We hire out cranes and hoists, and their drum and disc brakes are released by electro-hydraulic thrusters. Site crews knock these about, wire them in a hurry and hose them down, so we want a thruster made to our own needs.

1. Thrust of 800 N over a 60 mm stroke, upright with the rod on top. It must hold the rod out as long as power is on, in air up to 40 °C.
2. Lift at 120 mm/s against a 700 N brake spring. When power fails, the brake's spring must push the rod home within 0.5 s.
3. Supply is 400 V, 50 Hz, three-phase, with a rated input of 330 W, changeable on site to 230 V. It must lift whichever way the phases are connected. The cabinet offers only a contactor and a motor circuit breaker, and the four-core 1.5 mm² cable needs an M20 entry.
4. Mounting to DIN 15430: 20 mm pins, 450 mm apart with the rod home. The foot has a 60 mm gap for the brake's bracket, which is rounded 20 mm about the pin, and measures 120 mm outside. The eye is 30 mm wide and must turn to suit the lever.
5. Room: 220 mm along the foot pin and 280 mm deep, with at most 110 mm behind the pin line, where the brake stands. At most 25 mm beyond either pin centre.
6. At most 28 kg, filled.
7. Sealed to IP65, with the sliding rod guarded from grit and knocks at every position.
8. Our fitters must be able to change the rod seals without draining the oil, set the oil level without a gauge, and see from outside when a seal leaks.
9. We need 1,500 a year, at about 700 dollars each.
10. The maker will have a general machine shop with sheet metal and welding, and outside suppliers for castings, forgings, mouldings, rubber, heat treatment, coatings and catalogue parts.

# The design

**What the brake asks**

1. *Load cases.* Lifting takes 700 N × 0.12 m/s = 84 W, which is modest. Holding is harder: the motor runs for hours and all its input becomes heat. I size the load path for the stalled thrust, 1,030 N (decision 4).

**Making pressure without valves**

2. *A centrifugal pump, not a gear pump.* A gear pump with a 40 mm cylinder would need 800 N / 12.6 cm² = 6.4 bar. It pumps backwards if two phases are swapped. It also needs a relief valve for holding and a dump valve for the return, and a sticking dump valve keeps the brake open. An impeller with straight radial vanes pumps alike both ways round and can run against a stopped piston. When it stops, the oil flows back through it. Having no valves also serves the price.

3. *A dry motor under the pump.* A motor above the piston would need two rods past it, and twice the rod seals. A motor running in oil would save the shaft seal, but oil of 10 mm²/s in the 0.3 mm air gap drags with about 0.08 N·m. I expect holding to take 0.7 of the motor's 0.8 N·m, so that would use up most of the margin. The motor stays dry, behind a 16 × 30 × 7 pressure-type FKM seal.

4. *Impeller 110 mm, cylinder 120 mm.* At 2,770 rpm the tip runs at π × 0.11 × 46.2 = 16 m/s. I estimate 0.91 bar, which on 113 cm² gives 1,030 N; 800 N needs 0.71 bar. A 100 mm cylinder would give 715 N and a 90 mm impeller about 690 N, so both fail. Hot oil and leakage should leave 920 N. Seal friction and rod weight take about 50, which leaves 870 N at the eye.

5. *Motor.* The bought two-pole motor gives 0.8 N·m continuously and 2 N·m at peak. I estimate 1.4 N·m during a stroke. Low vane tips, 4 mm against 13 mm at the inlet, keep churning down while the rod is held.

6. *Rotor bearings.* The upper 6203 fixes the rotor and the lower 6002 slides on a wave washer. Impeller thrust cannot exceed 0.91 bar × 95 cm² = 865 N, against a static rating of about 4.7 kN. It passes through a circlip on the shaft and another in the middle flange. The 6203's life isn't shown: 865 N against a dynamic rating of about 9.6 kN would give only some 4,000 hours. The true thrust and the buyer's running hours must decide whether it has to grow.

**A piston that cannot stick**

7. *Piston and cylinder.* The A356 piston has no seal, only 0.25 mm of play in a honed grey-iron cylinder. Over 60 K the aluminium gains 0.08 mm on the iron, so 0.17 mm remains. The piston floats on the rod and centres itself. It stops on the guide ring's vanes when home and on the neck when out. At full stroke its skirt is still 5 mm inside the cylinder.

8. *Rod and eye.* The 20 mm C45 rod is ground and hard chromed. It turns in the piston and the neck, so the eye follows the lever. The steel eye is zinc plated. On its loaded side the threaded hole and the chamfers leave 16.5 mm of pin contact: 1,030 / (20 × 16.5) = 3.1 MPa.

9. *Neck and cap.* Two lined bushes guide the rod over 86 mm. A seal lies beyond each, with a wiper at the exit. The steel cap travels with the rod and still overlaps the neck by 3.7 mm at full stroke.

**Castings, heat and oil**

10. *Three stacked castings.* Motor housing, middle flange and tank share one 195 × 254 mm outline. The axis lies 97 mm from the back, and the terminal box uses the deeper front. Cutting the tank from solid would start with 19.5 × 25.4 × 19.3 cm, or 26 kg of aluminium, to leave about 5 kg. At some 5 dollars a kilogram, 130 dollars would go before any cutting. The price therefore decides for gravity die castings, machined only at their seats.

11. *Shut tank.* Five litres of HL 10 oil leave 1.2 litres of air. A tube hangs from each plug hole to 5 mm above the cylinder's rim. The fitter fills until oil stands in both tubes, and the air above their ends stays trapped. I estimate 0.65 bar at 100 °C. On the joint that is 0.065 × 195 × 254 = 3.2 kN, or 0.8 kN for each M10 screw; a stalled piston adds up to 0.33 kN at each of the two rear screws, which are nearer the rod. Opened hot, a plug would let this pressure drive scalding oil up its tube, so the oil label tells fitters to let the unit cool before they loosen either plug.

12. *Foot.* Two lugs carry flanged bronze bushes, each with half the thrust and half the unit's weight: (1,030 + 230) / 2 = 630 N.

13. *Wiring.* Six leads run through a silicone sleeve into the terminal box. Three links on six studs set star for 400 V or delta for 230 V. A breather drain in the motor's floor shows any oil that passes the shaft seal. The terminal box may reach 90 to 100 °C, which burns hands and is too hot for ordinary site cable. A label on its lid, next to the gland, therefore bears the hot-surface sign and calls for cable rated for at least 110 °C.

**How each piece is made**

- Motor housing, middle flange, tank, lid, guide ring, impeller, piston: gravity die cast A356, with draft, and with stock where they are machined. Slides form the terminal room and the flange's front grooves. Between its grooves the tank's wall grows from 7 to 9.6 mm toward the risers on its roof.
- The housing's lower bearing boss is a heavy spot on an 8 mm floor. It needs chills, and a first casting should be cut through there.
- Cylinder: sand cast iron, turned, drilled, honed.
- Shaft, rod, neck, spacer, foot bushes: turned from bar. The shaft's seal track is induction hardened and its seats are ground.
- Eye: sawn from flat bar, drilled, reamed and tapped.
- Cap: spun from 1.5 mm DC01, which needs no press tools.
- Rating plate: laser cut. Gaskets: NBR, cut on steel-rule dies.
- Bought: motor, bearings, seals, guide bushes, circlips, terminals, gland, plugs, drain, labels and fasteners.

**Assembly**

1. Press in the foot bushes and shrink in the stator. Lock it with its set screw, then fit the sleeve, drain and terminals.
2. Build the upper bearing into the middle flange. Press rotor, flange set and lower bearing onto the shaft. Put wave washer, O-ring and dowel in the housing, lower the set in and screw it down.
3. Fit shaft seal, spacer, key, guide ring and impeller. Tighten the nut to 20 N·m against a pin spanner in the impeller's back.
4. Screw the cylinder down through the guide ring. Slide in the piston with its rod.
5. Fit gasket, stop rings and tank, then the neck with its seals, over a thin sleeve that covers the rod's thread.
6. Fit cap and eye. Tighten the eye to 25 N·m against a key passed through its tip into the rod, then lock it.
7. Fill upright with the rod home, and close the plugs. Fit gland, lid, plate and labels.

For new rod seals, eye, cap and neck come off upright. The oil stands 45 mm below the neck's seat, so nothing is drained.

**Check against the brief**

| Need | Verdict |
|---|---|
| 800 N, held continuously at 40 °C | To be tested; 870 N estimated |
| 60 mm stroke | Met, between metal stops |
| 120 mm/s; home in 0.5 s | To be tested; about 0.3 s expected for the return. Not met yet for very cold sites |
| 400/230 V, either phase order, M20 | Met: star or delta links, straight vanes, M20 × 1.5 gland. The cabinet's contactor and breaker suffice, set for 1.2 A or 2.1 A. Site cable: open, see below |
| 330 W rated input | Met as the motor's rating; holding power to be tested. For the half second of a stroke it draws more: 1.4 N·m × 290 rad/s = 406 W at the shaft alone |
| DIN 15430 mounting, turning eye | Met: 450 mm centres, 60 and 120 mm foot, 30 mm eye; the housing clears the bracket's rounding by 23 − 20 = 3 mm |
| 220 × 280 mm, 110 behind | Met: 195 × 254, 97 behind |
| 25 mm beyond the pins | Met: 20 at the foot, 18 at the eye |
| 28 kg | Met: 23 kg design mass; my piece-by-piece sum is 24.6, so weigh the first unit |
| IP65 | To be tested |
| Rod guarded | Knocks: met, with 3.7 mm overlap at full stroke. Grit: to be tested, since the cap's rim is open and the wiper must stop what passes it |
| Seal change, oil level, visible leak | Met: oil 45 mm below the neck's seat, two level tubes; rod seals leak onto the roof, the shaft seal through the drain |
| 700 dollars | Not costed; served by die castings, a valveless pump and a spun cap. Must be priced at 1,500 a year before release |

Weak spot I accept:
- There is only one shaft seal, and changing it means removing tank and pump.

Weak spots that must be settled before release:
- The holding torque leaves the motor little margin. If it proves to be above 0.8 N·m, impeller or motor must change.
- The upper bearing's life isn't shown (decision 6). Its thrust must be measured and the buyer asked for the running hours; if it falls short, a larger bearing is needed.
- Only a label guards hands and cable against the hot terminal box. A guard has to be designed, and the buyer asked whether the sites can use 110 °C cable.
- Only the oil label keeps a fitter from opening a hot tank, and it doesn't name the neck. It must, and the trapped air needs a vent to be opened first.
- There is no heater, so very cold oil will slow the stroke, and a brake that closes late can drop its load. The buyer must say how cold the sites get, and a test must show that the oil lets the rod home within 0.5 s there. If it doesn't, a thinner oil or a heater has to be worked out.

design.py (build123d, millimetres) builds the pieces and their assembly, and ends with product, the parts list, where each made piece names the folder of its shop programs. Its other words: bodies: what moves as one, the first standing still; joins: how the copies of a body hold; joints: a tree, each at 0 in the pose drawn; flexible: thin and springy; stops: copies that meet at the end of a range; cables: drawn only; order: each copy with the way it comes from, and how far; show: about six seconds of the product at work; stands: false if it is held, hung or bolted down; mounted: what a wall, door or bench holds; part_of: the larger machine; carries: the load of its use; yearly: how many are made in a year; spec: the ratings, loads, sizes and flows of such a product; drives: what moves each axis; tools: tool points with their payload. Part 1 of 3:

FILE: design.py
"""Electro-hydraulic brake thruster, 800 N over 60 mm.

A cage motor spins a radial impeller in oil; the pressure lifts an unsealed piston, and the rod opens a brake.
In the thruster's own frame Z runs from the foot pin to the eye, X along the foot pin and Y toward the terminal box.
"""
import math

from build123d import *


# ---- Mounting sizes, DIN 15430
PIN_CENTRES = 450  # retracted
STROKE = 60
ROD_OUT, SWIVEL = 34, -9
PIN_D = 20
EYE_BORE, FOOT_BUSH_BORE = PIN_D + 0.03, PIN_D + 0.23  # zinc and pressing in close them to 20.01 and 20.2
LUG_OUTER, LUG_GAP = 120, 60

# ---- Castings in general
DRAFT = 1.5
STOCK = 1.5  # machining allowance
ROOT_R = 1.5
WALL = 8
HALF_WIDTH, FRONT, BACK, CORNER_R = 97.5, 157, 97, 12.5  # the joint outline, from the axis
BOLT_X = HALF_WIDTH - CORNER_R
BOLTS = [(side * BOLT_X, y) for side, y in ((1, FRONT - CORNER_R), (-1, FRONT - CORNER_R), (-1, CORNER_R - BACK), (1, CORNER_R - BACK))]
BOLT_D, BOLT_HOLE, BOLT_L, SPOT_D, SPOT_DEPTH = 10, 11, 40, 25, 1
DOWELS, DOWEL_D, DOWEL_L, DOWEL_DEPTH, DOWEL_PRESS = [(72, 131), (-72, -71)], 6, 20, 10, 0.02  # of the tank
DOWEL_FLOAT = 1  # the tank's second hole is a slot that points at the first, so their pitch may stray
DOWEL_LINE = math.degrees(math.atan2(DOWELS[0][1] - DOWELS[1][1], DOWELS[0][0] - DOWELS[1][0]))
CLOCK_DOWEL, CLOCK_HOLE = (0, 102), 6.4  # turns the middle flange onto its screw holes, while the spigot centres it
GASKET_T, GASKET_GAP, GASKET_STOP_D = 1.5, 1.2, 17  # free, and squeezed until the screws bear on metal
GROOVE_PITCH, GROOVE_W, GROOVE_FLOOR, GROOVE_DEPTH = 5.9, 3.2, 1.2, 2.4
LEAD_IN = 0.5

# ---- Motor housing; its origin is the middle of the foot pin
MOTOR_FACE, MOTOR_FLANGE_T, MOTOR_BOSS_T = 117, 9, 22
CORNER_PAD_W, CORNER_PAD_H = 33, 3
UNDERSIDE, FLOOR_Z, BARREL_R = 23, 31, 69
LUG_T, LUG_TIP, LUG_TIP_W, LUG_ROOT_W, LUG_KNEE, LUG_FACED_TO = 27, 20, 42, 58, 4, 18
FIN_START, FIN_T = 60, 4.5
FINS = [(9, 93), (27, 93), (45, 85)]  # distance from the middle plane, tip from the axis
BOX_W, BOX_L, BOX_Z, BOX_FACE, BOX_R = 96, 86, 64, 118, 5
BOX_WALL, BOX_SIDE = 6, 8  # the sides take the gland's whole thread
LID_SCREWS = [(x * (BOX_W / 2 - 5.5), y * (BOX_L / 2 - 5.5)) for x, y in ((1, 1), (-1, 1), (-1, -1), (1, -1))]
LID_SCREW_D, LID_SCREW_L, LID_BOSS_W, LID_FOOT_W, LID_TAP = 5, 16, 16, 8.4, 12
GLAND_X, GLAND_Y, GLAND_Z, GLAND_D, GLAND_SEAT_D = SPOT_DEPTH - BOX_W / 2, 101, 61, 20, 29  # M20 x 1.5
LEAD_HOLE_D, LEAD_Y, LEAD_SLEEVE, LEAD_SLEEVE_Z = 11.5, 75.5, (8, 12, 20), 99  # from the stator's open end straight down into the box
DRAIN_AT, DRAIN_D, DRAIN_SEAT_D = (0, -41), 12, 20  # M12 x 1.5 in the floor
BOARD_Y, BOARD_Z, BOARD_SCREW_PITCH, POST_D, POST_TAP = 82, 73, 18, 10, 10
EARTH_X, EARTH_Z = -26, 35
POSTS = [(0, BOARD_Z - BOARD_SCREW_PITCH / 2), (0, BOARD_Z + BOARD_SCREW_PITCH / 2), (-EARTH_X, EARTH_Z)]  # in the plane of the lid
STATOR_D, STATOR_BORE, STACK, STATOR_Z, END_TURNS, SLOTS = 120, 60, 55, 56, 22, 24
STATOR_PRESS, STATOR_SCREW_Z = 0.1, 94  # the hot housing lets go of 0.07, so a set screw locks the stator too
SPIGOT_D, SPIGOT_BORE, SPIGOT_L = 180, 168, 9
MOTOR_O_RING, MOTOR_GROOVE_D, MOTOR_GROOVE_W, MOTOR_GROOVE_Z = (175, 2.5), 176, 3.15, 4  # seals on the spigot, however the joint faces bend
LOWER_BEARING, UPPER_BEARING = (15, 32, 9), (17, 40, 12)  # 6002 and 6203
SHAFT_Z, WAVE_H, WAVE_PRELOAD, BEARING_BOSS_D = 35, 1.6, 0.3, 46
FLOATING_SEAT_D = LOWER_BEARING[1] + 0.02  # the lower bearing slides on its wave washer

# ---- Middle flange; its origin lies on the motor side
FLANGE_Z, FLANGE_T = MOTOR_FACE, 38
BAND_GROOVES, BAND_L = 26, 26
SPIGOT_SEAT_L, SPIGOT_LEAD_IN = SPIGOT_L + 1, (0.6, 1.5)  # the O-ring's lead-in, across and along
DECK_Z, SUMP_Z, HUB_Z, HUB_D, SUMP_R = 29, 30, 5, 54, 57.5
BEARING_Z, THROAT_D = 11, 26
SHAFT_SEAL = (16, 30, 7)
RECESS_D, RECESS_Z = 163, 35  # centres the guide ring
SEAL_Z = RECESS_Z - SHAFT_SEAL[2] - LEAD_IN
TIE_R, TIES, TIE_D, TIE_L, TIE_TAP = 75, 4, 6, 70, 15
CLIP_40, CLIP_17, CLIP_16 = (42.5, 1.85, 1.75), (16.2, 1.1, 1), (15.2, 1.1, 1)  # DIN 472 and 471: groove diameter, its width, ring thickness
CLIP_28, SPIRAL_RING_W = (29.4, 1.3, 1.2), 2.4  # a spiral ring without lugs in the groove of DIN 472; it clears the rod by 2.3

# ---- Tank; its origin lies on its joint face
TANK_Z, TANK_L, COLLAR_T = FLANGE_Z + FLANGE_T + GASKET_GAP, 193, 17
NOTCH_W, NOTCH_DEPTH, EDGE_R = 27, 28, 4
TANK_WALL, CORE_DRAFT = 7, 2.3  # the wall grows from the joint toward the risers on the roof
CHANNEL_W, CHANNEL_DEPTH, CHANNEL_START, CHANNEL_EDGE_R = 20, 32, 65, 2.5
GROOVE_START, FIELD_GROOVES, FIELD_X, SIDE_GROOVES = 7, 7, 6.5 * GROOVE_PITCH, 30
BACK_GROOVES = 20
FILLER_AT, FILLER_D, FILLER_BOSS_D, FILLER_BOSS_H = (47, 98), 18, 26, 4  # M18 x 1.5
PAD_AT, PAD_W, PAD_L, PAD_H, BLEED_D, BLEED_PITCH = (-34, 88), 21, 48, 10, 10, 1  # M10 x 1
PLUG_TAP = 15
OIL_LEVEL, LEVEL_TUBE_WALL = 147, 4  # a tube hangs from each plug hole down to the level, and traps the air above it
ROOF_BOSS_D, ROOF_BOSS_L, NECK_SEAT_D, NECK_SEAT_DEPTH = 58, 29, 61, 1
LABEL_AT, LABEL_W, LABEL_L, LABEL_T = (61, 48), 48, 48, 0.2

# ---- Pump
RING_Z = FLANGE_Z + RECESS_Z
INLET_D, INLET_Z, RING_FLOOR, FLOOR_RISE = 40, 13, 19, 9  # the floor is a cone that rises from the inlet to the impeller's rim
LEG_H, LEG_D, LEG_TURNED = INLET_Z + FLOOR_RISE, 15, 10
RING_BORE, RING_D, RING_SHOULDER, RING_H, RING_SPIGOT_D = 127, 139, 50, 53, 136
GUIDE_VANES, GUIDE_VANE_R, VANE_T = 12, 56, 3.5
IMPELLER_D, IMPELLER_VANES, IMPELLER_HUB_D, IMPELLER_L, IMPELLER_BORE = 110, 8, 24, 25, 12
IMPELLER_BOSS_D, HOLD_R, HOLD_D, HOLD_DEPTH = 50, 19, 5, 5  # a pin spanner in two blind holes holds the rotor against the nut
SPACER_D, SPACER_T, SPACER_PLAY, SPACER_EDGE = 22, 4, 0.03, 0.2  # steel; the nut's 20 N m press it with 180 MPa on the shaft and 40 on the hub
VANE_START, VANE_H, DISC_T, VANE_GAP = 3, 13, 4, 1  # the vanes follow the floor, and their low tips churn little oil while the rod is held out
VANE_R, HUB_FLARE = 18, 4  # the vanes begin inside the inlet's edge
IMPELLER_Z = RING_Z + RING_FLOOR + VANE_GAP - VANE_START
CYLINDER_BORE, CYLINDER_D, CYLINDER_L, CYLINDER_FLANGE_D, CYLINDER_FLANGE_T = 120, 130, 96, 164, 7
CYLINDER_Z, CYLINDER_RECESS = RING_Z + RING_SHOULDER, RING_H - RING_SHOULDER + 0.3
PISTON_Z, PISTON_PLAY, SKIRT_H, PISTON_WALL = RING_Z + RING_H, 0.25, 28, 5  # 0.17 of the play is left at 80 C
PISTON_BORE, PISTON_END_PLAY = 16.5, 0.2  # it floats on the rod, and so centres itself in the cylinder
PISTON_H, PISTON_HUB_D, PISTON_POCKET_D, PISTON_HUB_T, PISTON_RIBS = 34, 46, 34, 9, 6
SEAL_GROOVES, SEAL_GROOVE_W, SEAL_GROOVE_DEPTH, TOP_LAND = (8, 18), 2, 1, 0.3  # labyrinth; the first land stands back
IMPELLER_FACED_D, PISTON_SEAT_D, CYLINDER_STOCK = IMPELLER_D + 4, 30, 2.5

# ---- Motor shaft, from its lower end
LOWER_JOURNAL_D, UPPER_JOURNAL_D = LOWER_BEARING[0] + 0.01, UPPER_BEARING[0] + 0.01
TRACK_D = SHAFT_SEAL[0]  # the bearing and its circlip pass over the seal's track without touching it
ROTOR_SEAT_D, SHAFT_COLLAR_D, SHAFT_COLLAR_L, ABUTMENT_D = 20.04, 24, 4, 22
ROTOR_TOP = STATOR_Z + STACK - SHAFT_Z
UPPER_JOURNAL = FLANGE_Z + BEARING_Z - SHAFT_Z
SHAFT_GROOVE_Z = UPPER_JOURNAL + UPPER_BEARING[2]
TRACK_Z = SHAFT_GROOVE_Z + 3.5
IMPELLER_SEAT = IMPELLER_Z - SPACER_T - SHAFT_Z
SHAFT_THREAD_D, SHAFT_RELIEF_D, SHAFT_THREAD_START = 10, 7.8, IMPELLER_SEAT + SPACER_T + IMPELLER_L - 4  # the relief lies inside the hub
SHAFT_L = SHAFT_THREAD_START + 20
KEY_W, KEY_L, KEY_SHAFT_DEPTH, KEY_HUB_DEPTH = 4, 16, 2.5, 1.8  # DIN 6885
KEY_Z = (IMPELLER_SEAT + SPACER_T + SHAFT_THREAD_START) / 2
AIR_GAP, ROTOR_BARS, ROTOR_SKEW, END_RING = 0.3, 18, 15, 8
SLIP, SPIGOT_PLAY = 0.02, 0.08  # play of the small pilots and of the large spigots, which are pushed home by hand

# ---- Rod, cap and eye
EYE_W, EYE_DEPTH, EYE_L, EYE_TIP = 30, 36, 49, 18
EYE_Z = PIN_CENTRES + EYE_TIP - EYE_L
EYE_HOLES, EYE_HOLE_D, EYE_HOLE_TAP = [(-9.5, 13), (9.5, -15)], 5, 6  # across, and along from the bore
SET_SCREW_Z, SET_SCREW_D, SET_SCREW_L, EYE_TAP = 9, 6, 10, 20
CAP_D, CAP_L, CAP_T, CAP_R, CAP_FLARE_R, CAP_FLARE, CAP_HOLE = 64, 67.5, 1.5, 5, 3, 70, 14.5
ROD_D, ROD_PLAY, ROD_Z = 20, 0.07, PISTON_Z + PISTON_H  # the chrome takes up 0.03 of the play
ROD_L = EYE_Z - CAP_T - ROD_Z  # between its shoulders
ROD_PILOT_D, ROD_TAIL, ROD_THREAD_D, ROD_THREAD_L = 16, 15, 14, 19  # M14 x 1.5
PISTON_WASHER = (16, 22, 1.5)  # DIN 988; a circlip holds it, so nothing clamps the piston
ROD_GROOVE_Z = -(PISTON_HUB_T + PISTON_END_PLAY + PISTON_WASHER[2] + CLIP_16[2])  # the flank that bears the circlip
ROD_RELIEF_D, ROD_RELIEF_Z, ROD_LEAD_IN = 11.8, ROD_L + 1, 1.5
ROD_KEY, ROD_KEY_DEPTH, ROD_KEY_HOLE, EYE_KEY_HOLE = 6, 6, 9, 9  # a straight key through the eye's tip holds the rod while the eye is turned
FINE_PITCH, RELIEF_W = 1.5, 3.15

# ---- The eye's set screw, whose brass tip spares the rod's thread
SET_SCREW_BRASS_D = 6  # thread, major diameter
SET_SCREW_BRASS_L = 10  # length with the tip
SET_SCREW_BRASS_PITCH = 1  # thread pitch, coarse
SET_SCREW_BRASS_KEY = 3  # hexagon socket, across flats
SET_SCREW_BRASS_SOCKET = 3.5  # socket depth
SET_SCREW_BRASS_TIP = 2.9  # tip diameter
SET_SCREW_BRASS_OUT = 1.4  # how far the tip stands out
SET_SCREW_BRASS_IN = 1.4  # how deep the tip sits in the screw

# ---- Neck; its origin lies on its shoulder
NECK_Z, NECK_D, NECK_L, NECK_FOOT_R = TANK_Z + TANK_L - NECK_SEAT_DEPTH, 54, 67, 3
NECK_PILOT_D, NECK_PILOT_L, NECK_THREAD_D, NECK_THREAD_END, NECK_TAIL_D, NECK_RELIEF = 42, 10, 36, 28, 33.8, 4  # M36 x 1.5
NECK_TAIL = NECK_Z - ROD_Z - STROKE  # its end stops the piston
O_RING, O_GROOVE_D, O_GROOVE_W, O_GROOVE_Z = (38, 2), 38.8, 2.65, -5
GUIDE_BUSH, ROD_SEAL, WIPER = (20, 23, 20), (20, 28, 5), (20, 30, 5)
BACKUP_RING, BACKUP_PLAY = (20, 28, 2), 0.1  # the walls of the rod seals' grooves
SEAL_ROOM, CLIP_EDGE = 6, 3
WIPER_Z = NECK_L - WIPER[2] - 3  # sunk, so that its lip stays 2.8 short of the rod's lead-in when the rod is home
LIP_SQUEEZE, SEAL_PRESS, WIPER_PRESS, GUIDE_BUSH_PRESS = 0.3, 0.2, 0.1, 0.05  # free lips, and the oversize with which these are sold
SPANNER_R, SPANNER_D, SPANNER_DEPTH = 21, 5, 6

# ---- Lid, plate, bushes and terminals
LID_T, LID_PAD_W, LID_PAD_L, LID_PAD_H, LID_PAD_WALL = 6, 82, 64, 8, 6
PLATE_W, PLATE_L, PLATE_T, PLATE_HOLE, PLATE_Y = 64, 30, 0.6, 2.3, -12  # on the upper part of the lid's pad
HEAT_LABEL_W, HEAT_LABEL_L, HEAT_LABEL_Y = 64, 22, 16  # below the plate
PLATE_PINS, PLATE_PIN_D, PLATE_PIN_DEPTH = [(x * 28.5, PLATE_Y + y * 11.5) for x, y in ((1, 1), (-1, 1), (-1, -1), (1, -1))], 2, 4.4
FOOT_BUSH_D, FOOT_BUSH_PRESS, FOOT_BUSH_L, FOOT_BUSH_FLANGE_D = 25, 0.06, 25, 32
FOOT_BUSH_FLANGE_T, UNDERCUT_W, UNDERCUT_DEPTH = (LUG_OUTER - LUG_GAP) / 2 - LUG_T, 1.1, 0.25
BOARD_W, BOARD_L, BOARD_T, STUD_PITCH, STUD_L, STUD_BASE, LINK_T, LUG_RING_T = 32, 50, 8, 18, 10, 2, 0.8, 0.75
STUDS = [(x * STUD_PITCH / 2, y * STUD_PITCH) for x in (-1, 1) for y in (-1, 0, 1)]

ON_FLOOR = (Align.CENTER, Align.CENTER, Align.MIN)
HANGING = (Align.CENTER, Align.CENTER, Align.MAX)


def lean(height, angle=DRAFT):
    return height * math.tan(math.radians(angle))


def spaced(count, pitch, middle=0):
    return [middle + (k - (count - 1) / 2) * pitch for k in range(count)]


def on_circle(radius, count, start=0):
    return [(radius * math.cos(a), radius * math.sin(a)) for a in (math.radians(start + 360 * k / count) for k in range(count))]


def half_section(*points):
    """A polygon of (radius, z) to be revolved about Z."""
    with BuildSketch() as section:
        Polygon(*points, align=None)
    return Plane.XZ * section.sketch


def lead_in(diameter, size=LEAD_IN):
    """The chamfer at the mouth of a hole that goes down from z = 0."""
    with BuildPart() as mouth:
        Cone(diameter / 2 - 0.2, diameter / 2 + size, size + 0.2, align=HANGING)
    return mouth.part


def drilled(diameter, depth, tapped=0, tap_depth=0):
    """A blind hole that goes down from z = 0 and ends in the drill's point; its thread is plain, at the major diameter."""
    mouth = [(tapped / 2, 1), (tapped / 2, -tap_depth), (diameter / 2, -tap_depth)] if tapped else [(diameter / 2, 1)]
    with BuildPart() as hole:
        revolve(half_section((0, 1), *mouth, (diameter / 2, -depth), (0, -depth - 0.3 * diameter)), axis=Axis.Z)
    return hole.part


def roots(builder):
    """The edges where the last feature meets what was there."""
    return builder.edges(Select.NEW)


def joint_outline(z=0, inset=0):
    with BuildSketch() as outline:
        with Locations((0, (FRONT - BACK) / 2)):
            RectangleRounded(2 * (HALF_WIDTH - inset), FRONT + BACK - 2 * inset, CORNER_R - inset)
    return Pos(0, 0, z) * outline.sketch


def facing_y(y):
    """A plane that looks along +Y; its x is -X and its y is Z."""
    return Plane(origin=(0, y, 0), x_dir=(-1, 0, 0), z_dir=(0, 1, 0))


# ======================================================================= Motor housing
def box_mouth():
    with BuildSketch() as mouth:
        Rectangle(BOX_W - 2 * BOX_SIDE, BOX_L - 2 * BOX_WALL)
        with Locations(*LID_SCREWS):
            Rectangle(LID_BOSS_W, LID_BOSS_W, mode=Mode.SUBTRACT)
        fillet(mouth.vertices(), 2.5)
    return mouth.sketch


def terminal_pocket():
    """The room in the terminal box, which a slide forms."""
    depth = BOX_FACE + 2 * STOCK
    with BuildPart() as pocket:
        with BuildSketch(facing_y(depth)):
            with Locations((0, BOX_Z)):
                add(box_mouth())
        extrude(amount=-(depth - BARREL_R / 2), taper=1)
        with BuildSketch():
            Circle(BARREL_R)
        extrude(amount=MOTOR_FACE, mode=Mode.SUBTRACT)
        with BuildSketch(facing_y(BOARD_Y + STOCK)):  # posts of the board and the earth screw
            with Locations(*POSTS):
                Circle(POST_D / 2)
        extrude(amount=-25, taper=-2, mode=Mode.SUBTRACT)
    return pocket.part


def motor_housing_casting():
    top, flange = MOTOR_FACE + STOCK, MOTOR_FACE - MOTOR_FLANGE_T
    lug_x = (LUG_OUTER - LUG_T) / 2
    with BuildPart() as casting:
        with BuildSketch(Plane.XY.offset(UNDERSIDE)):
            Circle(BARREL_R)
        extrude(amount=flange - UNDERSIDE, taper=-1)
        fillet(casting.faces().sort_by(Axis.Z)[0].edges(), 5)
        extrude(joint_outline(top), amount=flange - top, taper=DRAFT)
        fillet(casting.faces().filter_by(Plane.XY).sort_by(Axis.Z)[1].inner_wires()[0].edges(), 3)
        for x, y in BOLTS:
            with Locations((x, y, flange)):
                add(corner_boss(), rotation=(0, 0, math.degrees(math.atan2(math.copysign(1, y), math.copysign(1, x))) - 45))
        inner_r, outer_r, spigot_top = SPIGOT_BORE / 2 - STOCK, SPIGOT_D / 2 + STOCK, top + SPIGOT_L
        revolve(half_section((inner_r - 0.5, top - 1), (outer_r + 0.5, top - 1), (outer_r, spigot_top), (inner_r, spigot_top)), axis=Axis.Z)  # spigot
        fillet(roots(casting), ROOT_R)
        for offset, tip in FINS:  # cooling fins on both sides and on the back
            with Locations(*[Rot(0, 0, turn) * Pos(0, side * offset) for turn in (0, 180, 270) for side in (-1, 1)]):
                add(cooling_fin(tip))
        with BuildSketch(Plane.XY.offset(flange)):  # terminal box
            with Locations((0, BOX_FACE + STOCK + lean(BOX_L, 0.75))):
                RectangleRounded(BOX_W + 1.5, BOX_FACE - BARREL_R / 3, 2, align=(Align.CENTER, Align.MAX))
        extrude(amount=BOX_Z - BOX_L / 2 - flange, taper=0.75)
        for side in (-1, 1):  # foot lugs
            sections = []
            for z, width in ((-LUG_TIP, LUG_TIP_W), (LUG_KNEE, LUG_ROOT_W - 1.5), (STATOR_Z - 10, LUG_ROOT_W)):
                with BuildSketch(Plane.XY.offset(z)) as section:
                    with Locations((side * lug_x, 0)):
                        Rectangle(LUG_T + 2.2 + 2 * lean(z + LUG_TIP, 0.75), width)
            loft(ruled=True)
        stator_r, boss_top = STATOR_D / 2 - STOCK, SHAFT_Z + LOWER_BEARING[2]
        seat_r = LOWER_BEARING[1] / 2 - STOCK
        room = half_section((0, FLOOR_Z), (seat_r - 3, FLOOR_Z), (seat_r - 2.8, SHAFT_Z), (seat_r - 0.4, SHAFT_Z), (seat_r, boss_top), (BEARING_BOSS_D / 2, boss_top),
                            (BEARING_BOSS_D / 2 + 0.5, FLOOR_Z + 3), (BEARING_BOSS_D / 2 + 3.5, FLOOR_Z), (stator_r - 6, FLOOR_Z), (stator_r - 2, FLOOR_Z + 4),
                            (stator_r - lean(STACK + 7, 1), STATOR_Z), (stator_r, top), (0, top))
        revolve(room, axis=Axis.Z, mode=Mode.SUBTRACT)
        add(terminal_pocket(), mode=Mode.SUBTRACT)
    return casting.part


def corner_boss():
    """A screw's boss on its low pad, which hangs from z = 0; the housing's corner lies toward +X and +Y."""
    edge_r = CORNER_R - 0.5
    with BuildPart() as boss:
        with BuildSketch() as pad:
            with Locations((edge_r, edge_r)):
                Rectangle(CORNER_PAD_W, CORNER_PAD_W, align=Align.MAX)
            corners = pad.vertices().sort_by(lambda v: v.X + v.Y)
            fillet(corners[-1], edge_r)
            fillet(pad.vertices().filter_by(lambda v: min(v.X, v.Y) < -edge_r), EDGE_R)
        extrude(amount=-CORNER_PAD_H, taper=5)
        with Locations((0, 0, -CORNER_PAD_H)):
            Cone(CORNER_R - 2, CORNER_R - 1, MOTOR_BOSS_T - MOTOR_FLANGE_T + STOCK - CORNER_PAD_H, align=HANGING)
    return boss.part


def spigot_outline():
    """The motor housing's spigot with the O-ring's groove, from its end down to the joint face."""
    spigot_r, end, groove_z, groove = (SPIGOT_D - SPIGOT_PLAY) / 2, MOTOR_FACE + SPIGOT_L, MOTOR_FACE + MOTOR_GROOVE_Z, MOTOR_GROOVE_W / 2
    return [(spigot_r - LEAD_IN, end), (spigot_r, end - LEAD_IN), (spigot_r, groove_z + groove), (MOTOR_GROOVE_D / 2, groove_z + groove),
            (MOTOR_GROOVE_D / 2, groove_z - groove), (spigot_r, groove_z - groove), (spigot_r, MOTOR_FACE)]


def cooling_fin(tip):
    root, height = BARREL_R / 2, MOTOR_FACE - MOTOR_FLANGE_T - FIN_START
    with BuildPart() as fin:
        with BuildSketch(Plane.XY.offset(FIN_START + height)):
            with Locations((root, 0)):
                Rectangle(tip + 1 - root, FIN_T + 2 * lean(height, 1), align=(Align.MIN, Align.CENTER))
        extrude(amount=-height, taper=1)
        fillet(fin.faces().sort_by(Axis.Z)[0].edges().sort_by(Axis.X)[-1], 4)
    return fin.part


def make_motor_housing():
    seat_z, spigot_end = SHAFT_Z - WAVE_H, MOTOR_FACE + SPIGOT_L
    with BuildPart() as housing:
        add(motor_housing_casting())
        split(bisect_by=Plane.XY.offset(spigot_end), keep=Keep.BOTTOM)
        revolve(half_section(*spigot_outline(), (2 * FRONT, MOTOR_FACE), (2 * FRONT, spigot_end)), axis=Axis.Z, mode=Mode.SUBTRACT)
        with Locations((0, 0, MOTOR_FACE)):  # the spigot's inside, the stator's and the bearing's seats
            Cylinder(SPIGOT_BORE / 2, SPIGOT_L, align=ON_FLOOR, mode=Mode.SUBTRACT)
            Cylinder(STATOR_D / 2, MOTOR_FACE - STATOR_Z, align=HANGING, mode=Mode.SUBTRACT)
            Cylinder(FLOATING_SEAT_D / 2, MOTOR_FACE - seat_z, align=HANGING, mode=Mode.SUBTRACT)
        for diameter, z in ((STATOR_D, MOTOR_FACE), (FLOATING_SEAT_D, SHAFT_Z + LOWER_BEARING[2])):
            with Locations((0, 0, z)):
                add(lead_in(diameter), mode=Mode.SUBTRACT)
        with Locations((0, LEAD_Y, MOTOR_FACE)):  # the leads' way into the box
            Hole(LEAD_HOLE_D / 2, MOTOR_FACE - LEAD_SLEEVE_Z)
            add(lead_in(LEAD_HOLE_D), mode=Mode.SUBTRACT)
        with Locations((*CLOCK_DOWEL, MOTOR_FACE)):
            add([drilled(DOWEL_D - DOWEL_PRESS, DOWEL_DEPTH + 1), lead_in(DOWEL_D)], mode=Mode.SUBTRACT)
        with Locations((*DRAIN_AT, UNDERSIDE)):
            Cylinder(DRAIN_SEAT_D / 2, SPOT_DEPTH, align=ON_FLOOR, mode=Mode.SUBTRACT)
            Cylinder(DRAIN_D / 2, FLOOR_Z - UNDERSIDE + 1, align=ON_FLOOR, mode=Mode.SUBTRACT)
        with Locations(*[(x, y, MOTOR_FACE - MOTOR_BOSS_T) for x, y in BOLTS]):
            Cylinder(BOLT_HOLE / 2, MOTOR_BOSS_T, align=ON_FLOOR, mode=Mode.SUBTRACT)
            Cylinder(SPOT_D / 2, 2 * STOCK, align=HANGING, mode=Mode.SUBTRACT)
        with Locations((0, 0, LUG_FACED_TO)):  # the lugs' cheeks
            Box(LUG_OUTER - 2 * LUG_T, 2 * LUG_ROOT_W, 2 * LUG_ROOT_W, align=HANGING, mode=Mode.SUBTRACT)
            with Locations(*[(side * (LUG_OUTER / 2 + 5), 0) for side in (-1, 1)]):
                Box(10, 2 * LUG_ROOT_W, 2 * LUG_ROOT_W, align=HANGING, mode=Mode.SUBTRACT)
        with Locations(Plane.YZ):
            Hole(FOOT_BUSH_D / 2)
        with Locations(facing_y(BOX_FACE)):
            with Locations((0, MOTOR_FACE - MOTOR_FLANGE_T - 0.5)):  # the lid's face
                Box(2 * BOX_W, 2 * BOX_L, 5, align=(Align.CENTER, Align.MAX, Align.MIN), mode=Mode.SUBTRACT)
            with Locations(*[(x, BOX_Z + y) for x, y in LID_SCREWS]):
                add(drilled(4.2, LID_TAP + 3, LID_SCREW_D, LID_TAP), mode=Mode.SUBTRACT)
            with Locations((0, STATOR_SCREW_Z)):
                Hole(SET_SCREW_D / 2, BOX_FACE - BARREL_R / 2)
        with Locations(facing_y(BOARD_Y)):
            with Locations(*POSTS):
                Cylinder(POST_D / 2 + 1, BOX_FACE - BOARD_Y, align=ON_FLOOR, mode=Mode.SUBTRACT)
                add(drilled(3.3, POST_TAP + 2.5, 4, POST_TAP), mode=Mode.SUBTRACT)
        with Locations(Plane(origin=(GLAND_X, GLAND_Y, GLAND_Z), z_dir=(-1, 0, 0))):
            Cylinder(GLAND_SEAT_D / 2, 3, align=ON_FLOOR, mode=Mode.SUBTRACT)
            Hole(GLAND_D / 2, 2 * BOX_WALL)
    return housing.part


# ======================================================================= Middle flange
def band_groove():
    """One short groove of the front band, sunk from z = 0."""
    flank = math.degrees(math.atan((GROOVE_W - GROOVE_FLOOR) / 2 / GROOVE_DEPTH))
    with BuildPart() as groove:
        with BuildSketch():
            Rectangle(GROOVE_W, BAND_L + 1)
        extrude(amount=-GROOVE_DEPTH, taper=flank)
        with BuildSketch():
            Rectangle(GROOVE_W, BAND_L + 1)
        extrude(amount=1)
    return groove.part


def middle_flange_casting():
    top, bottom = FLANGE_T + STOCK, -STOCK
    room_r, bearing_r, shoulder = SPIGOT_D / 2 - STOCK, UPPER_BEARING[1] / 2 - STOCK, BEARING_Z + UPPER_BEARING[2] - STOCK
    throat_r, under_sump = THROAT_D / 2 - STOCK, SUMP_Z - WALL
    with BuildPart() as casting:
        extrude(joint_outline(top), amount=bottom - top, taper=0.75)
        with BuildSketch(Plane.XY.offset(bottom)) as hollow:  # cored out from the motor side, round the wall of the winding's room
            with Locations((0, (FRONT - BACK) / 2)):
                Rectangle(2 * (HALF_WIDTH - WALL), FRONT + BACK - 2 * WALL)
            Circle(room_r + WALL, mode=Mode.SUBTRACT)
            with Locations(*BOLTS):
                Circle(CORNER_R, mode=Mode.SUBTRACT)
            with Locations(*DOWELS, CLOCK_DOWEL):
                Circle(DOWEL_D + 2, mode=Mode.SUBTRACT)
            fillet(hollow.vertices(), 3)
        extrude(amount=DECK_Z - bottom, taper=DRAFT, mode=Mode.SUBTRACT)
        fillet([edge for floor in casting.faces().filter_by(Plane.XY).group_by(Axis.Z)[1] for edge in floor.edges()], ROOT_R)
        winding_room = half_section((0, bottom), (room_r, bottom), (room_r - 0.8, DECK_Z - 3), (room_r - 3.8, DECK_Z), (SUMP_R + 11, DECK_Z), (SUMP_R + 3, under_sump),
                                    (HUB_D / 2 + 3.5, under_sump), (HUB_D / 2 + 0.5, under_sump - 3), (HUB_D / 2, HUB_Z), (bearing_r, HUB_Z),
                                    (bearing_r - 0.4, shoulder), (throat_r, shoulder), (throat_r - 0.5, top), (0, top))
        revolve(winding_room, axis=Axis.Z, mode=Mode.SUBTRACT)
        with Locations(*[(x, y, DECK_Z + 1) for x, y in on_circle(TIE_R, TIES)]):  # bosses of the pump screws
            Cone(7, 7.6, TIE_TAP + 1, align=HANGING)
        with BuildSketch(Plane.XY.offset(DECK_Z + 1)):  # ribs under the deck
            with Locations((0, (FRONT - BACK) / 2)):
                Rectangle(WALL - 1, FRONT + BACK - WALL)
            Rectangle(2 * HALF_WIDTH - WALL, WALL - 1)
            Circle(SUMP_R, mode=Mode.SUBTRACT)
        extrude(amount=1 - TIE_TAP, taper=2)
        deck = RECESS_Z + STOCK
        sump = half_section((0, deck), (HUB_D / 2 - 4, deck), (HUB_D / 2, SUMP_Z), (SUMP_R, SUMP_Z), (SUMP_R + 8, deck), (RECESS_D / 2 - STOCK - 0.3, deck),
                            (RECESS_D / 2 - STOCK, top), (0, top))
        revolve(sump, axis=Axis.Z, mode=Mode.SUBTRACT)
        with Locations(facing_y(FRONT - lean(top - FLANGE_T / 2, 0.75))):
            with Locations(*[(x, FLANGE_T / 2) for x in spaced(BAND_GROOVES, GROOVE_PITCH)]):
                add(band_groove(), mode=Mode.SUBTRACT)
    return casting.part


def flange_bore():
    """The turned line through the hub, from the motor side: circlip groove, bearing seat, throat, seal seat and the guide ring's recess."""
    seat_r, seal_r, shoulder, groove_r, groove_z = UPPER_BEARING[1] / 2, SHAFT_SEAL[1] / 2, BEARING_Z + UPPER_BEARING[2], CLIP_40[0] / 2, BEARING_Z - CLIP_40[1]
    return [(seat_r + LEAD_IN, HUB_Z), (seat_r, HUB_Z + LEAD_IN), (seat_r, groove_z), (groove_r, groove_z), (groove_r, BEARING_Z), (seat_r, BEARING_Z),
            (seat_r, shoulder), (THROAT_D / 2, shoulder),
            (THROAT_D / 2, SEAL_Z), (seal_r, SEAL_Z), (seal_r, RECESS_Z - LEAD_IN), (seal_r + LEAD_IN, RECESS_Z), (RECESS_D / 2, RECESS_Z),
            (RECESS_D / 2, FLANGE_T - LEAD_IN), (RECESS_D / 2 + LEAD_IN, FLANGE_T)]


def spigot_seat():
    seat_r, (across, along) = SPIGOT_D / 2, SPIGOT_LEAD_IN
    return [(seat_r + across, 0), (seat_r, along), (seat_r, SPIGOT_SEAT_L), (seat_r - 2 * STOCK, SPIGOT_SEAT_L)]


def make_middle_flange():
    with BuildPart() as flange:
        add(middle_flange_casting())
        split(bisect_by=Plane.XY.offset(FLANGE_T), keep=Keep.BOTTOM)
        split(bisect_by=Plane.XY, keep=Keep.TOP)
        revolve(half_section(*spigot_seat(), (SPIGOT_D / 2 - 2 * STOCK, 0)), axis=Axis.Z, mode=Mode.SUBTRACT)
        with Locations(Location((*CLOCK_DOWEL, 0), (180, 0, 0))):
            add([drilled(CLOCK_HOLE, DOWEL_DEPTH + 1), lead_in(CLOCK_HOLE)], mode=Mode.SUBTRACT)
        revolve(half_section((0, HUB_Z), *flange_bore(), (0, FLANGE_T)), axis=Axis.Z, mode=Mode.SUBTRACT)
        with Locations(Plane.XY.offset(FLANGE_T)):
            with Locations(*BOLTS):
                Hole(BOLT_D / 2)
            with Locations(*DOWELS):
                add([drilled(DOWEL_D - DOWEL_PRESS, DOWEL_DEPTH + 1), lead_in(DOWEL_D)], mode=Mode.SUBTRACT)
        with Locations(*[(x, y, RECESS_Z) for x, y in on_circle(TIE_R, TIES)]):
            add(drilled(5, TIE_TAP + 2, TIE_D, TIE_TAP), mode=Mode.SUBTRACT)
    return flange.part


# ======================================================================= Tank
def tank_block(inset, roof, draft):
    """The tank's cross-shaped body with its channel, taken in by inset at the sides and by roof at the end."""
    middle, length = (FRONT - BACK) / 2, TANK_L + STOCK - roof
    width, depth = 2 * (HALF_WIDTH - inset), FRONT + BACK - 2 * inset
    with BuildPart() as block:
        for size in ((width, depth - 2 * NOTCH_DEPTH), (width - 2 * NOTCH_W, depth)):
            with BuildSketch(Plane.XY.offset(-STOCK)):
                with Locations((0, middle)):
                    Rectangle(*size)
            extrude(amount=length, taper=draft)
        corners = block.edges().filter_by(lambda e: abs((e % 0.5).Z) > 0.9).sort_by(lambda e: abs(e.center().X) + abs(e.center().Y - middle))
        fillet(corners[:4], EDGE_R + inset)
        fillet(corners[4:], EDGE_R)
        fillet(block.faces().sort_by(Axis.Z)[-1].edges(), EDGE_R - 0.5)
        with BuildSketch(Plane.XY.offset(CHANNEL_START - inset)):
            with Locations((0, FRONT - CHANNEL_DEPTH - inset)):
                RectangleRounded(CHANNEL_W + 2 * inset, 2 * CHANNEL_DEPTH, 1.5 + inset, align=(Align.CENTER, Align.MIN))
        extrude(amount=TANK_L - CHANNEL_START + inset + 1, taper=-0.6, mode=Mode.SUBTRACT)
        fillet(roots(block), CHANNEL_EDGE_R)
    return block.part


def long_groove(face):
    """One cooling groove in a drafted face that lies at y = face on the joint."""
    out = (GROOVE_W - GROOVE_FLOOR) / 2 / GROOVE_DEPTH  # the flanks run on 1 mm beyond the face
    with BuildPart() as groove:
        with BuildSketch(Plane.XY.offset(GROOVE_START)):
            with Locations((0, face - lean(GROOVE_START + STOCK))):
                Polygon((-GROOVE_FLOOR / 2, -GROOVE_DEPTH), (GROOVE_FLOOR / 2, -GROOVE_DEPTH), (GROOVE_W / 2 + out, 1), (-GROOVE_W / 2 - out, 1), align=None)
        extrude(amount=TANK_L, dir=(0, -lean(1), 1))
    return groove.part


def level_tube(thread_d):
    """Cast solid under the roof, and opened by the plug's tap drill."""
    end_r, roof = thread_d / 2 + LEVEL_TUBE_WALL, TANK_L - WALL
    root_r = end_r + lean(roof - OIL_LEVEL, CORE_DRAFT)
    with BuildPart() as tube:
        revolve(half_section((0, OIL_LEVEL), (end_r, OIL_LEVEL), (root_r, roof - 2), (root_r + 2, roof), (0, roof)), axis=Axis.Z)
    return tube.part


def tank_casting():
    middle, boss_z = (FRONT - BACK) / 2, TANK_L - ROOF_BOSS_L
    with BuildPart() as casting:
        add(tank_block(0, 0, DRAFT))
        extrude(joint_outline(-STOCK), amount=COLLAR_T + SPOT_DEPTH + STOCK, taper=DRAFT)
        front = [Pos(x, 0) for side in (-1, 1) for x in spaced(FIELD_GROOVES, GROOVE_PITCH, side * FIELD_X)]
        sides = [Pos(0, y) * Rot(0, 0, turn) for turn in (90, -90) for y in spaced(SIDE_GROOVES, GROOVE_PITCH, middle)]
        back = [Pos(x, 0) * Rot(0, 0, 180) for x in spaced(BACK_GROOVES, GROOVE_PITCH)]
        for face, places in ((FRONT, front), (HALF_WIDTH, sides), (BACK, back)):
            with Locations(*places):
                add(long_groove(face), mode=Mode.SUBTRACT)
        add(tank_block(TANK_WALL, WALL, CORE_DRAFT), mode=Mode.SUBTRACT)
        with BuildSketch(Plane.XY.offset(TANK_L)):
            with Locations(PAD_AT):
                RectangleRounded(PAD_W, PAD_L, 2)
        extrude(amount=PAD_H + STOCK, taper=2)
        with Locations((*FILLER_AT, TANK_L)):
            Cone(FILLER_BOSS_D / 2 + 0.3, FILLER_BOSS_D / 2, FILLER_BOSS_H + STOCK, align=ON_FLOOR)
        for place, diameter in ((FILLER_AT, FILLER_D), (PAD_AT, BLEED_D)):  # level tubes
            with Locations((*place, 0)):
                add(level_tube(diameter))
        boss_r, core_r = ROOF_BOSS_D / 2, NECK_THREAD_D / 2 - FINE_PITCH / 2 - 1
        revolve(half_section((0, boss_z), (boss_r - 4, boss_z), (boss_r, TANK_L - WALL - 3), (boss_r + 3, TANK_L - WALL), (0, TANK_L - WALL)), axis=Axis.Z)
        with Locations((0, 0, boss_z)):
            Cone(core_r, core_r - lean(ROOF_BOSS_L), ROOF_BOSS_L - WALL, align=ON_FLOOR, mode=Mode.SUBTRACT)
    return casting.part


def make_tank():
    seat = TANK_L - NECK_SEAT_DEPTH
    with BuildPart() as tank:
        add(tank_casting())
        split(bisect_by=Plane.XY, keep=Keep.TOP)
        with Locations(*[(x, y, COLLAR_T + SPOT_DEPTH) for x, y in BOLTS]):
            CounterBoreHole(BOLT_HOLE / 2, SPOT_D / 2, SPOT_DEPTH, COLLAR_T + 1)
        with Locations(Location((*DOWELS[0], 0), (180, 0, 0))):
            add([drilled(DOWEL_D + SLIP, DOWEL_DEPTH + 1), lead_in(DOWEL_D + SLIP)], mode=Mode.SUBTRACT)
        for width, depth, taper in ((DOWEL_D + SLIP, DOWEL_DEPTH + 1, 0), (DOWEL_D + SLIP + 2 * LEAD_IN, 2 * LEAD_IN, 45)):  # the slot and its lead-in
            with BuildSketch():
                with Locations(DOWELS[1]):
                    SlotCenterToCenter(DOWEL_FLOAT, width, rotation=DOWEL_LINE)
            extrude(amount=depth, taper=taper, mode=Mode.SUBTRACT)
        with Locations((0, 0, seat)):  # seat, pilot bore and thread of the neck
            Cylinder(NECK_SEAT_D / 2, 2, align=ON_FLOOR, mode=Mode.SUBTRACT)
            Cylinder(NECK_PILOT_D / 2, NECK_PILOT_L + 1, align=HANGING, mode=Mode.SUBTRACT)
            Cylinder(NECK_THREAD_D / 2, ROOF_BOSS_L + 1, align=HANGING, mode=Mode.SUBTRACT)
            add(lead_in(NECK_PILOT_D, 1), mode=Mode.SUBTRACT)
        for at, height, diameter, pitch, width in ((FILLER_AT, FILLER_BOSS_H, FILLER_D, FINE_PITCH, FILLER_BOSS_D), (PAD_AT, PAD_H, BLEED_D, BLEED_PITCH, PAD_L)):
            with Locations((*at, TANK_L + height)):
                Cylinder(width / 2 + 4, 2 * STOCK, align=ON_FLOOR, mode=Mode.SUBTRACT)
                Cylinder(diameter / 2, PLUG_TAP, align=HANGING, mode=Mode.SUBTRACT)
                Hole((diameter - pitch) / 2, TANK_L + height - OIL_LEVEL)
    return tank.part


def make_joint_gasket():
    width, depth = 2 * (HALF_WIDTH - WALL), FRONT + BACK - 2 * WALL
    with BuildPart() as gasket:
        with BuildSketch():
            add(joint_outline())
            with BuildSketch(mode=Mode.SUBTRACT) as opening:
                with Locations((0, (FRONT - BACK) / 2)):
                    Rectangle(width, depth - 2 * NOTCH_DEPTH)
                    Rectangle(width - 2 * NOTCH_W, depth)
                fillet(opening.vertices(), EDGE_R)
            with Locations(*BOLTS):
                Circle(GASKET_STOP_D / 2, mode=Mode.SUBTRACT)
            with Locations(*DOWELS):
                Circle(DOWEL_D / 2 + 0.25, mode=Mode.SUBTRACT)
        extrude(amount=GASKET_T)
    return gasket.part


# ======================================================================= Neck
def neck_outside():
    pilot_r, thread_r, tail_r, groove = (NECK_PILOT_D - SLIP) / 2, NECK_THREAD_D / 2, NECK_TAIL_D / 2, O_GROOVE_W / 2
    return [(tail_r - LEAD_IN, -NECK_TAIL), (tail_r, LEAD_IN - NECK_TAIL), (tail_r, -NECK_THREAD_END), (thread_r, thread_r - tail_r - NECK_THREAD_END),
            (thread_r, -NECK_PILOT_L - NECK_RELIEF), (tail_r, -NECK_PILOT_L - NECK_RELIEF), (tail_r, -NECK_PILOT_L),
            (pilot_r - LEAD_IN, -NECK_PILOT_L), (pilot_r, LEAD_IN - NECK_PILOT_L), (pilot_r, O_GROOVE_Z - groove), (O_GROOVE_D / 2, O_GROOVE_Z - groove),
            (O_GROOVE_D / 2, O_GROOVE_Z + groove), (pilot_r, O_GROOVE_Z + groove),
            (pilot_r, 0), (NECK_D / 2 + NECK_FOOT_R, 0), (NECK_D / 2 + NECK_FOOT_R, NECK_SEAT_DEPTH), (NECK_D / 2, NECK_SEAT_DEPTH + NECK_FOOT_R),
            (NECK_D / 2, NECK_L - 1), (NECK_D / 2 - 1, NECK_L)]


# The upper rod seal lies between a back-up ring and the wiper's case, the lower one between two back-up rings
UPPER_SEAL_Z = WIPER_Z - SEAL_ROOM - BACKUP_RING[2]  # floor of its bore
LOWER_CLIP_Z = CLIP_EDGE - NECK_TAIL
LOWER_SEAL_Z = LOWER_CLIP_Z + CLIP_28[2] + SEAL_ROOM + 2 * BACKUP_RING[2]  # roof of its bore


def neck_inside():
    bush_r, seal_r, wiper_r, clip_r = GUIDE_BUSH[1] / 2, ROD_SEAL[1] / 2, WIPER[1] / 2, CLIP_28[0] / 2
    return [(wiper_r + LEAD_IN, NECK_L), (wiper_r, NECK_L - LEAD_IN), (wiper_r, WIPER_Z), (seal_r + LEAD_IN, WIPER_Z), (seal_r, WIPER_Z - 2 * LEAD_IN), (seal_r, UPPER_SEAL_Z),
            (bush_r + LEAD_IN, UPPER_SEAL_Z), (bush_r, UPPER_SEAL_Z - LEAD_IN),
            (bush_r, LOWER_SEAL_Z + LEAD_IN), (bush_r + LEAD_IN, LOWER_SEAL_Z), (seal_r, LOWER_SEAL_Z), (seal_r, LOWER_CLIP_Z + CLIP_28[1]),
            (clip_r, LOWER_CLIP_Z + CLIP_28[1]), (clip_r, LOWER_CLIP_Z), (seal_r, LOWER_CLIP_Z),
            (seal_r, LEAD_IN - NECK_TAIL), (seal_r + LEAD_IN, -NECK_TAIL)]


def make_neck():
    with BuildPart() as neck:
        revolve(half_section(*neck_outside(), *neck_inside()), axis=Axis.Z)
        with Locations((0, 0, NECK_SEAT_DEPTH + NECK_FOOT_R)):  # the foot blends into the roof
            Torus(NECK_D / 2 + NECK_FOOT_R, NECK_FOOT_R, mode=Mode.SUBTRACT)
        with Locations(*[(x, y, NECK_L) for x, y in on_circle(SPANNER_R, 2)]):
            add(drilled(SPANNER_D, SPANNER_DEPTH), mode=Mode.SUBTRACT)
    return neck.part


# ======================================================================= Pump
def guide_ring_casting():
    top, lip, floor = RING_H + STOCK, RING_FLOOR + 1, RING_FLOOR + FLOOR_RISE + 1
    bore_r, outer_r, inlet_r, rim_r = RING_BORE / 2, RING_D / 2, INLET_D / 2, IMPELLER_D / 2
    with BuildPart() as casting:
        shell = half_section((inlet_r + 3, INLET_Z), (rim_r + 3, LEG_H), (outer_r + lean(top - LEG_H), LEG_H), (outer_r, top), (bore_r, top), (bore_r - 0.8, floor + 3),
                             (bore_r - 3.8, floor), (GUIDE_VANE_R - 2 * ROOT_R, floor), (inlet_r, lip), (inlet_r + 0.2, INLET_Z + 3))
        revolve(shell, axis=Axis.Z)
        with Locations(*[(x, y, LEG_H) for x, y in on_circle(TIE_R, TIES)]):  # legs
            Cone(LEG_D / 2, LEG_D / 2 + 0.7, LEG_H + STOCK, align=HANGING)
        with BuildSketch(Plane.XY.offset(LEG_H)):  # screw bosses
            with PolarLocations(TIE_R, TIES):
                Circle(LEG_D / 2 + 0.7)
                Rectangle(TIE_R - bore_r - 2, LEG_D + 1.4, align=(Align.MAX, Align.CENTER))
        extrude(amount=RING_SHOULDER + STOCK - LEG_H, taper=DRAFT)
        with BuildSketch(Plane.XY.offset(top)):  # the fixed vanes take the swirl out of the oil, and stop the piston
            with PolarLocations(GUIDE_VANE_R, GUIDE_VANES, 180 / GUIDE_VANES):
                Rectangle(bore_r + 2 - GUIDE_VANE_R, VANE_T, align=(Align.MIN, Align.CENTER))
        extrude(amount=floor - 1 - top, taper=-1)
        fillet(roots(casting), ROOT_R)
    return casting.part


def ring_inside():
    """The turned line along the fixed vanes' edges and down the floor to the inlet."""
    faced_r, floor = IMPELLER_FACED_D / 2, RING_FLOOR + FLOOR_RISE
    return [(faced_r, RING_H), (faced_r, floor), (IMPELLER_D / 2, floor), (INLET_D / 2, RING_FLOOR)]

def make_guide_ring():
    leg_r, spigot_r = (RECESS_D - SPIGOT_PLAY) / 2, (RING_SPIGOT_D - SPIGOT_PLAY) / 2
    with BuildPart() as ring:
        add(guide_ring_casting())
        turned = half_section((0, 0), (leg_r - LEAD_IN, 0), (leg_r, LEAD_IN), (leg_r, LEG_TURNED), (leg_r + 5, LEG_TURNED), (leg_r + 5, RING_SHOULDER),
                              (spigot_r, RING_SHOULDER), (spigot_r, RING_H - LEAD_IN),
                              (spigot_r - LEAD_IN, RING_H), *ring_inside(), (0, RING_FLOOR))
        revolve(turned, axis=Axis.Z, mode=Mode.INTERSECT)
        with Locations(*[(x, y, RING_SHOULDER) for x, y in on_circle(TIE_R, TIES)]):
            Hole(3.3)
    return ring.part


def cylinder_casting():
    allowance = CYLINDER_STOCK
    flange_r, flange_top = CYLINDER_FLANGE_D / 2 + allowance, CYLINDER_FLANGE_T + allowance
    outer_r, bore_r, top = CYLINDER_D / 2 + allowance, CYLINDER_BORE / 2 - allowance, CYLINDER_L + allowance
    with BuildPart() as casting:
        revolve(half_section((bore_r, -allowance), (flange_r + 0.5, -allowance), (flange_r, flange_top), (outer_r + 4.5, flange_top),
                             (outer_r + lean(top - flange_top, 1.1), flange_top + 3), (outer_r, top), (bore_r, top)), axis=Axis.Z)
    return casting.part


def cylinder_outline():
    bore_r, recess_r, flange_r, outer_r = CYLINDER_BORE / 2, RING_SPIGOT_D / 2, CYLINDER_FLANGE_D / 2, CYLINDER_D / 2
    return [(bore_r, CYLINDER_RECESS), (recess_r, CYLINDER_RECESS), (recess_r, LEAD_IN), (recess_r + LEAD_IN, 0), (flange_r, 0), (flange_r, CYLINDER_FLANGE_T),
            (recess_r + 1, CYLINDER_FLANGE_T),
            (outer_r, CYLINDER_FLANGE_T + recess_r + 1 - outer_r), (outer_r, CYLINDER_L), (bore_r + 1, CYLINDER_L), (bore_r, CYLINDER_L - 2)]


def make_cylinder():
    with BuildPart() as cylinder:
        revolve(half_section(*cylinder_outline()), axis=Axis.Z)
        with Locations(*[(x, y, CYLINDER_FLANGE_T) for x, y in on_circle(TIE_R, TIES)]):
            Hole(3.3)
    return cylinder.part


def impeller_casting():
    disc_z, hub_r, boss_r, rim_r = VANE_START + VANE_H, IMPELLER_HUB_D / 2, IMPELLER_BOSS_D / 2, IMPELLER_D / 2 + STOCK
    with BuildPart() as casting:
        revolve(half_section((0, -STOCK), (hub_r - 1, -STOCK), (hub_r, disc_z - HUB_FLARE), (hub_r + HUB_FLARE, disc_z), (rim_r + 0.7, disc_z), (rim_r + 1, disc_z + DISC_T + 1),
                             (boss_r + 4, disc_z + DISC_T + 1), (boss_r + 2, disc_z + DISC_T + 3), (boss_r + 1, IMPELLER_L + STOCK), (0, IMPELLER_L + STOCK)), axis=Axis.Z)
        with BuildSketch(Plane.XY.offset(disc_z)):  # radial vanes pump alike both ways round
            with PolarLocations(VANE_R, IMPELLER_VANES):
                SlotOverall(rim_r - 1 - VANE_R, VANE_T + 0.5, align=(Align.MIN, Align.CENTER))
        extrude(amount=-VANE_H - 1, taper=DRAFT)
        fillet([edge for rim in casting.faces().filter_by(Plane.XY).sort_by(Axis.Z)[-3].inner_wires() if len(rim.edges()) > 1 for edge in rim.edges()], ROOT_R)
    return casting.part


def vane_edge():
    """The turned line from beside the hub along the vanes' lower edges to their tips."""
    clear_r = IMPELLER_HUB_D / 2 + 2
    return [(clear_r, 0), (clear_r, VANE_START), (INLET_D / 2, VANE_START), (IMPELLER_D / 2, VANE_START + FLOOR_RISE)]


def make_impeller():
    bore_r, rim_r, back = IMPELLER_BORE / 2, IMPELLER_D / 2, VANE_START + VANE_H + DISC_T
    with BuildPart() as impeller:
        add(impeller_casting())
        turned = half_section((bore_r + 0.3, 0), *vane_edge(), (rim_r, back), (IMPELLER_BOSS_D / 2, back),
                              (IMPELLER_BOSS_D / 2, IMPELLER_L), (bore_r, IMPELLER_L), (bore_r, 0.3))
        revolve(turned, axis=Axis.Z, mode=Mode.INTERSECT)
        Box(bore_r + KEY_HUB_DEPTH, KEY_W, IMPELLER_L, align=(Align.MIN, Align.CENTER, Align.MIN), mode=Mode.SUBTRACT)
        with Locations(*[(x, y, IMPELLER_L) for x, y in on_circle(HOLD_R, 2, 90)]):
            add(drilled(HOLD_D, HOLD_DEPTH), mode=Mode.SUBTRACT)
    return impeller.part


def make_impeller_spacer():
    with BuildPart() as spacer:
        Cylinder(SPACER_D / 2, SPACER_T, align=ON_FLOOR)
        Hole((IMPELLER_BORE + SPACER_PLAY) / 2)
        chamfer(spacer.faces().sort_by(Axis.Z)[0].inner_wires()[0].edges(), SPACER_EDGE)
    return spacer.part


def piston_casting():
    outer_r, inner_r, hub_r, pocket_r = CYLINDER_BORE / 2 + STOCK, CYLINDER_BORE / 2 - PISTON_WALL, PISTON_HUB_D / 2, PISTON_POCKET_D / 2
    roof = PISTON_H - PISTON_HUB_T - STOCK
    with BuildPart() as casting:
        revolve(half_section((0, roof), (pocket_r - 2.2, roof), (pocket_r - 0.7, roof - 1.5), (pocket_r, 1), (pocket_r + 2, -1), (outer_r + 0.7, -1),
                             (outer_r, SKIRT_H + STOCK), (inner_r, SKIRT_H + STOCK), (inner_r - 0.7, PISTON_WALL + 3), (inner_r - 3.7, PISTON_WALL),
                             (hub_r + 3.7, PISTON_WALL), (hub_r + 0.7, PISTON_WALL + 3), (hub_r, PISTON_H + STOCK), (0, PISTON_H + STOCK)), axis=Axis.Z)
        with BuildSketch(Plane.XY.offset(PISTON_WALL - 1)):
            with PolarLocations(hub_r - 2, PISTON_RIBS):
                Rectangle(inner_r + 4 - hub_r, PISTON_WALL - 0.5, align=(Align.MIN, Align.CENTER))
        extrude(amount=SKIRT_H / 2, taper=2)
        fillet(roots(casting), ROOT_R)
    return casting.part


def make_piston():
    skirt_r, pilot_r, roof, seat_r = (CYLINDER_BORE - PISTON_PLAY) / 2, PISTON_BORE / 2, PISTON_H - PISTON_HUB_T, PISTON_SEAT_D / 2
    land_r = skirt_r - TOP_LAND
    with BuildPart() as piston:
        add(piston_casting())
        turned = half_section((seat_r, 0), (land_r - LEAD_IN, 0), (land_r, LEAD_IN), (land_r, SEAL_GROOVES[0]), (skirt_r, SEAL_GROOVES[0]), (skirt_r, SKIRT_H),
                              (PISTON_HUB_D, SKIRT_H), (PISTON_HUB_D, PISTON_H),
                              (pilot_r, PISTON_H), (pilot_r, roof), (seat_r, roof))
        revolve(turned, axis=Axis.Z, mode=Mode.INTERSECT)
        with BuildSketch(Plane.XZ):
            with Locations(*[(skirt_r - SEAL_GROOVE_DEPTH, z) for z in SEAL_GROOVES]):
                Rectangle(2 * SEAL_GROOVE_DEPTH, SEAL_GROOVE_W, align=Align.MIN)
        revolve(axis=Axis.Z, mode=Mode.SUBTRACT)
        with Locations((0, 0, PISTON_H)):
            add(lead_in(PISTON_BORE), mode=Mode.SUBTRACT)
    return piston.part


def shaft_outline():
    lower_r, upper_r, track_r, seat_r, collar_r = LOWER_JOURNAL_D / 2, UPPER_JOURNAL_D / 2, TRACK_D / 2, ROTOR_SEAT_D / 2, SHAFT_COLLAR_D / 2
    hub_r, thread_r, collar_top, relief_end = (IMPELLER_BORE - SLIP) / 2, SHAFT_THREAD_D / 2, ROTOR_TOP + SHAFT_COLLAR_L, SHAFT_THREAD_START + RELIEF_W
    return [(lower_r - LEAD_IN, 0), (lower_r, LEAD_IN), (lower_r, LOWER_BEARING[2]), (seat_r - LEAD_IN, LOWER_BEARING[2]), (seat_r, LOWER_BEARING[2] + 2),
            (seat_r, ROTOR_TOP), (collar_r, ROTOR_TOP),
            (collar_r, collar_top), (ABUTMENT_D / 2, collar_top), (ABUTMENT_D / 2, UPPER_JOURNAL), (upper_r, UPPER_JOURNAL), (upper_r, SHAFT_GROOVE_Z),
            (CLIP_17[0] / 2, SHAFT_GROOVE_Z), (CLIP_17[0] / 2, SHAFT_GROOVE_Z + CLIP_17[1]), (upper_r, SHAFT_GROOVE_Z + CLIP_17[1]),
            (upper_r, TRACK_Z - 1), (track_r, TRACK_Z), (track_r, IMPELLER_SEAT - 1.5), (track_r - LEAD_IN, IMPELLER_SEAT), (hub_r, IMPELLER_SEAT),
            (hub_r, SHAFT_THREAD_START - LEAD_IN), (hub_r - LEAD_IN, SHAFT_THREAD_START),
            (SHAFT_RELIEF_D / 2, SHAFT_THREAD_START), (SHAFT_RELIEF_D / 2, relief_end), (thread_r, relief_end), (thread_r, SHAFT_L - 1), (thread_r - 1, SHAFT_L)]


def make_motor_shaft():
    with BuildPart() as shaft:
        revolve(half_section((0, 0), *shaft_outline(), (0, SHAFT_L)), axis=Axis.Z)
        with BuildSketch(Plane.YZ.offset(IMPELLER_BORE / 2 - KEY_SHAFT_DEPTH)):
            with Locations((0, KEY_Z)):
                SlotOverall(KEY_L, KEY_W, rotation=90)
        extrude(amount=KEY_W, mode=Mode.SUBTRACT)
    return shaft.part
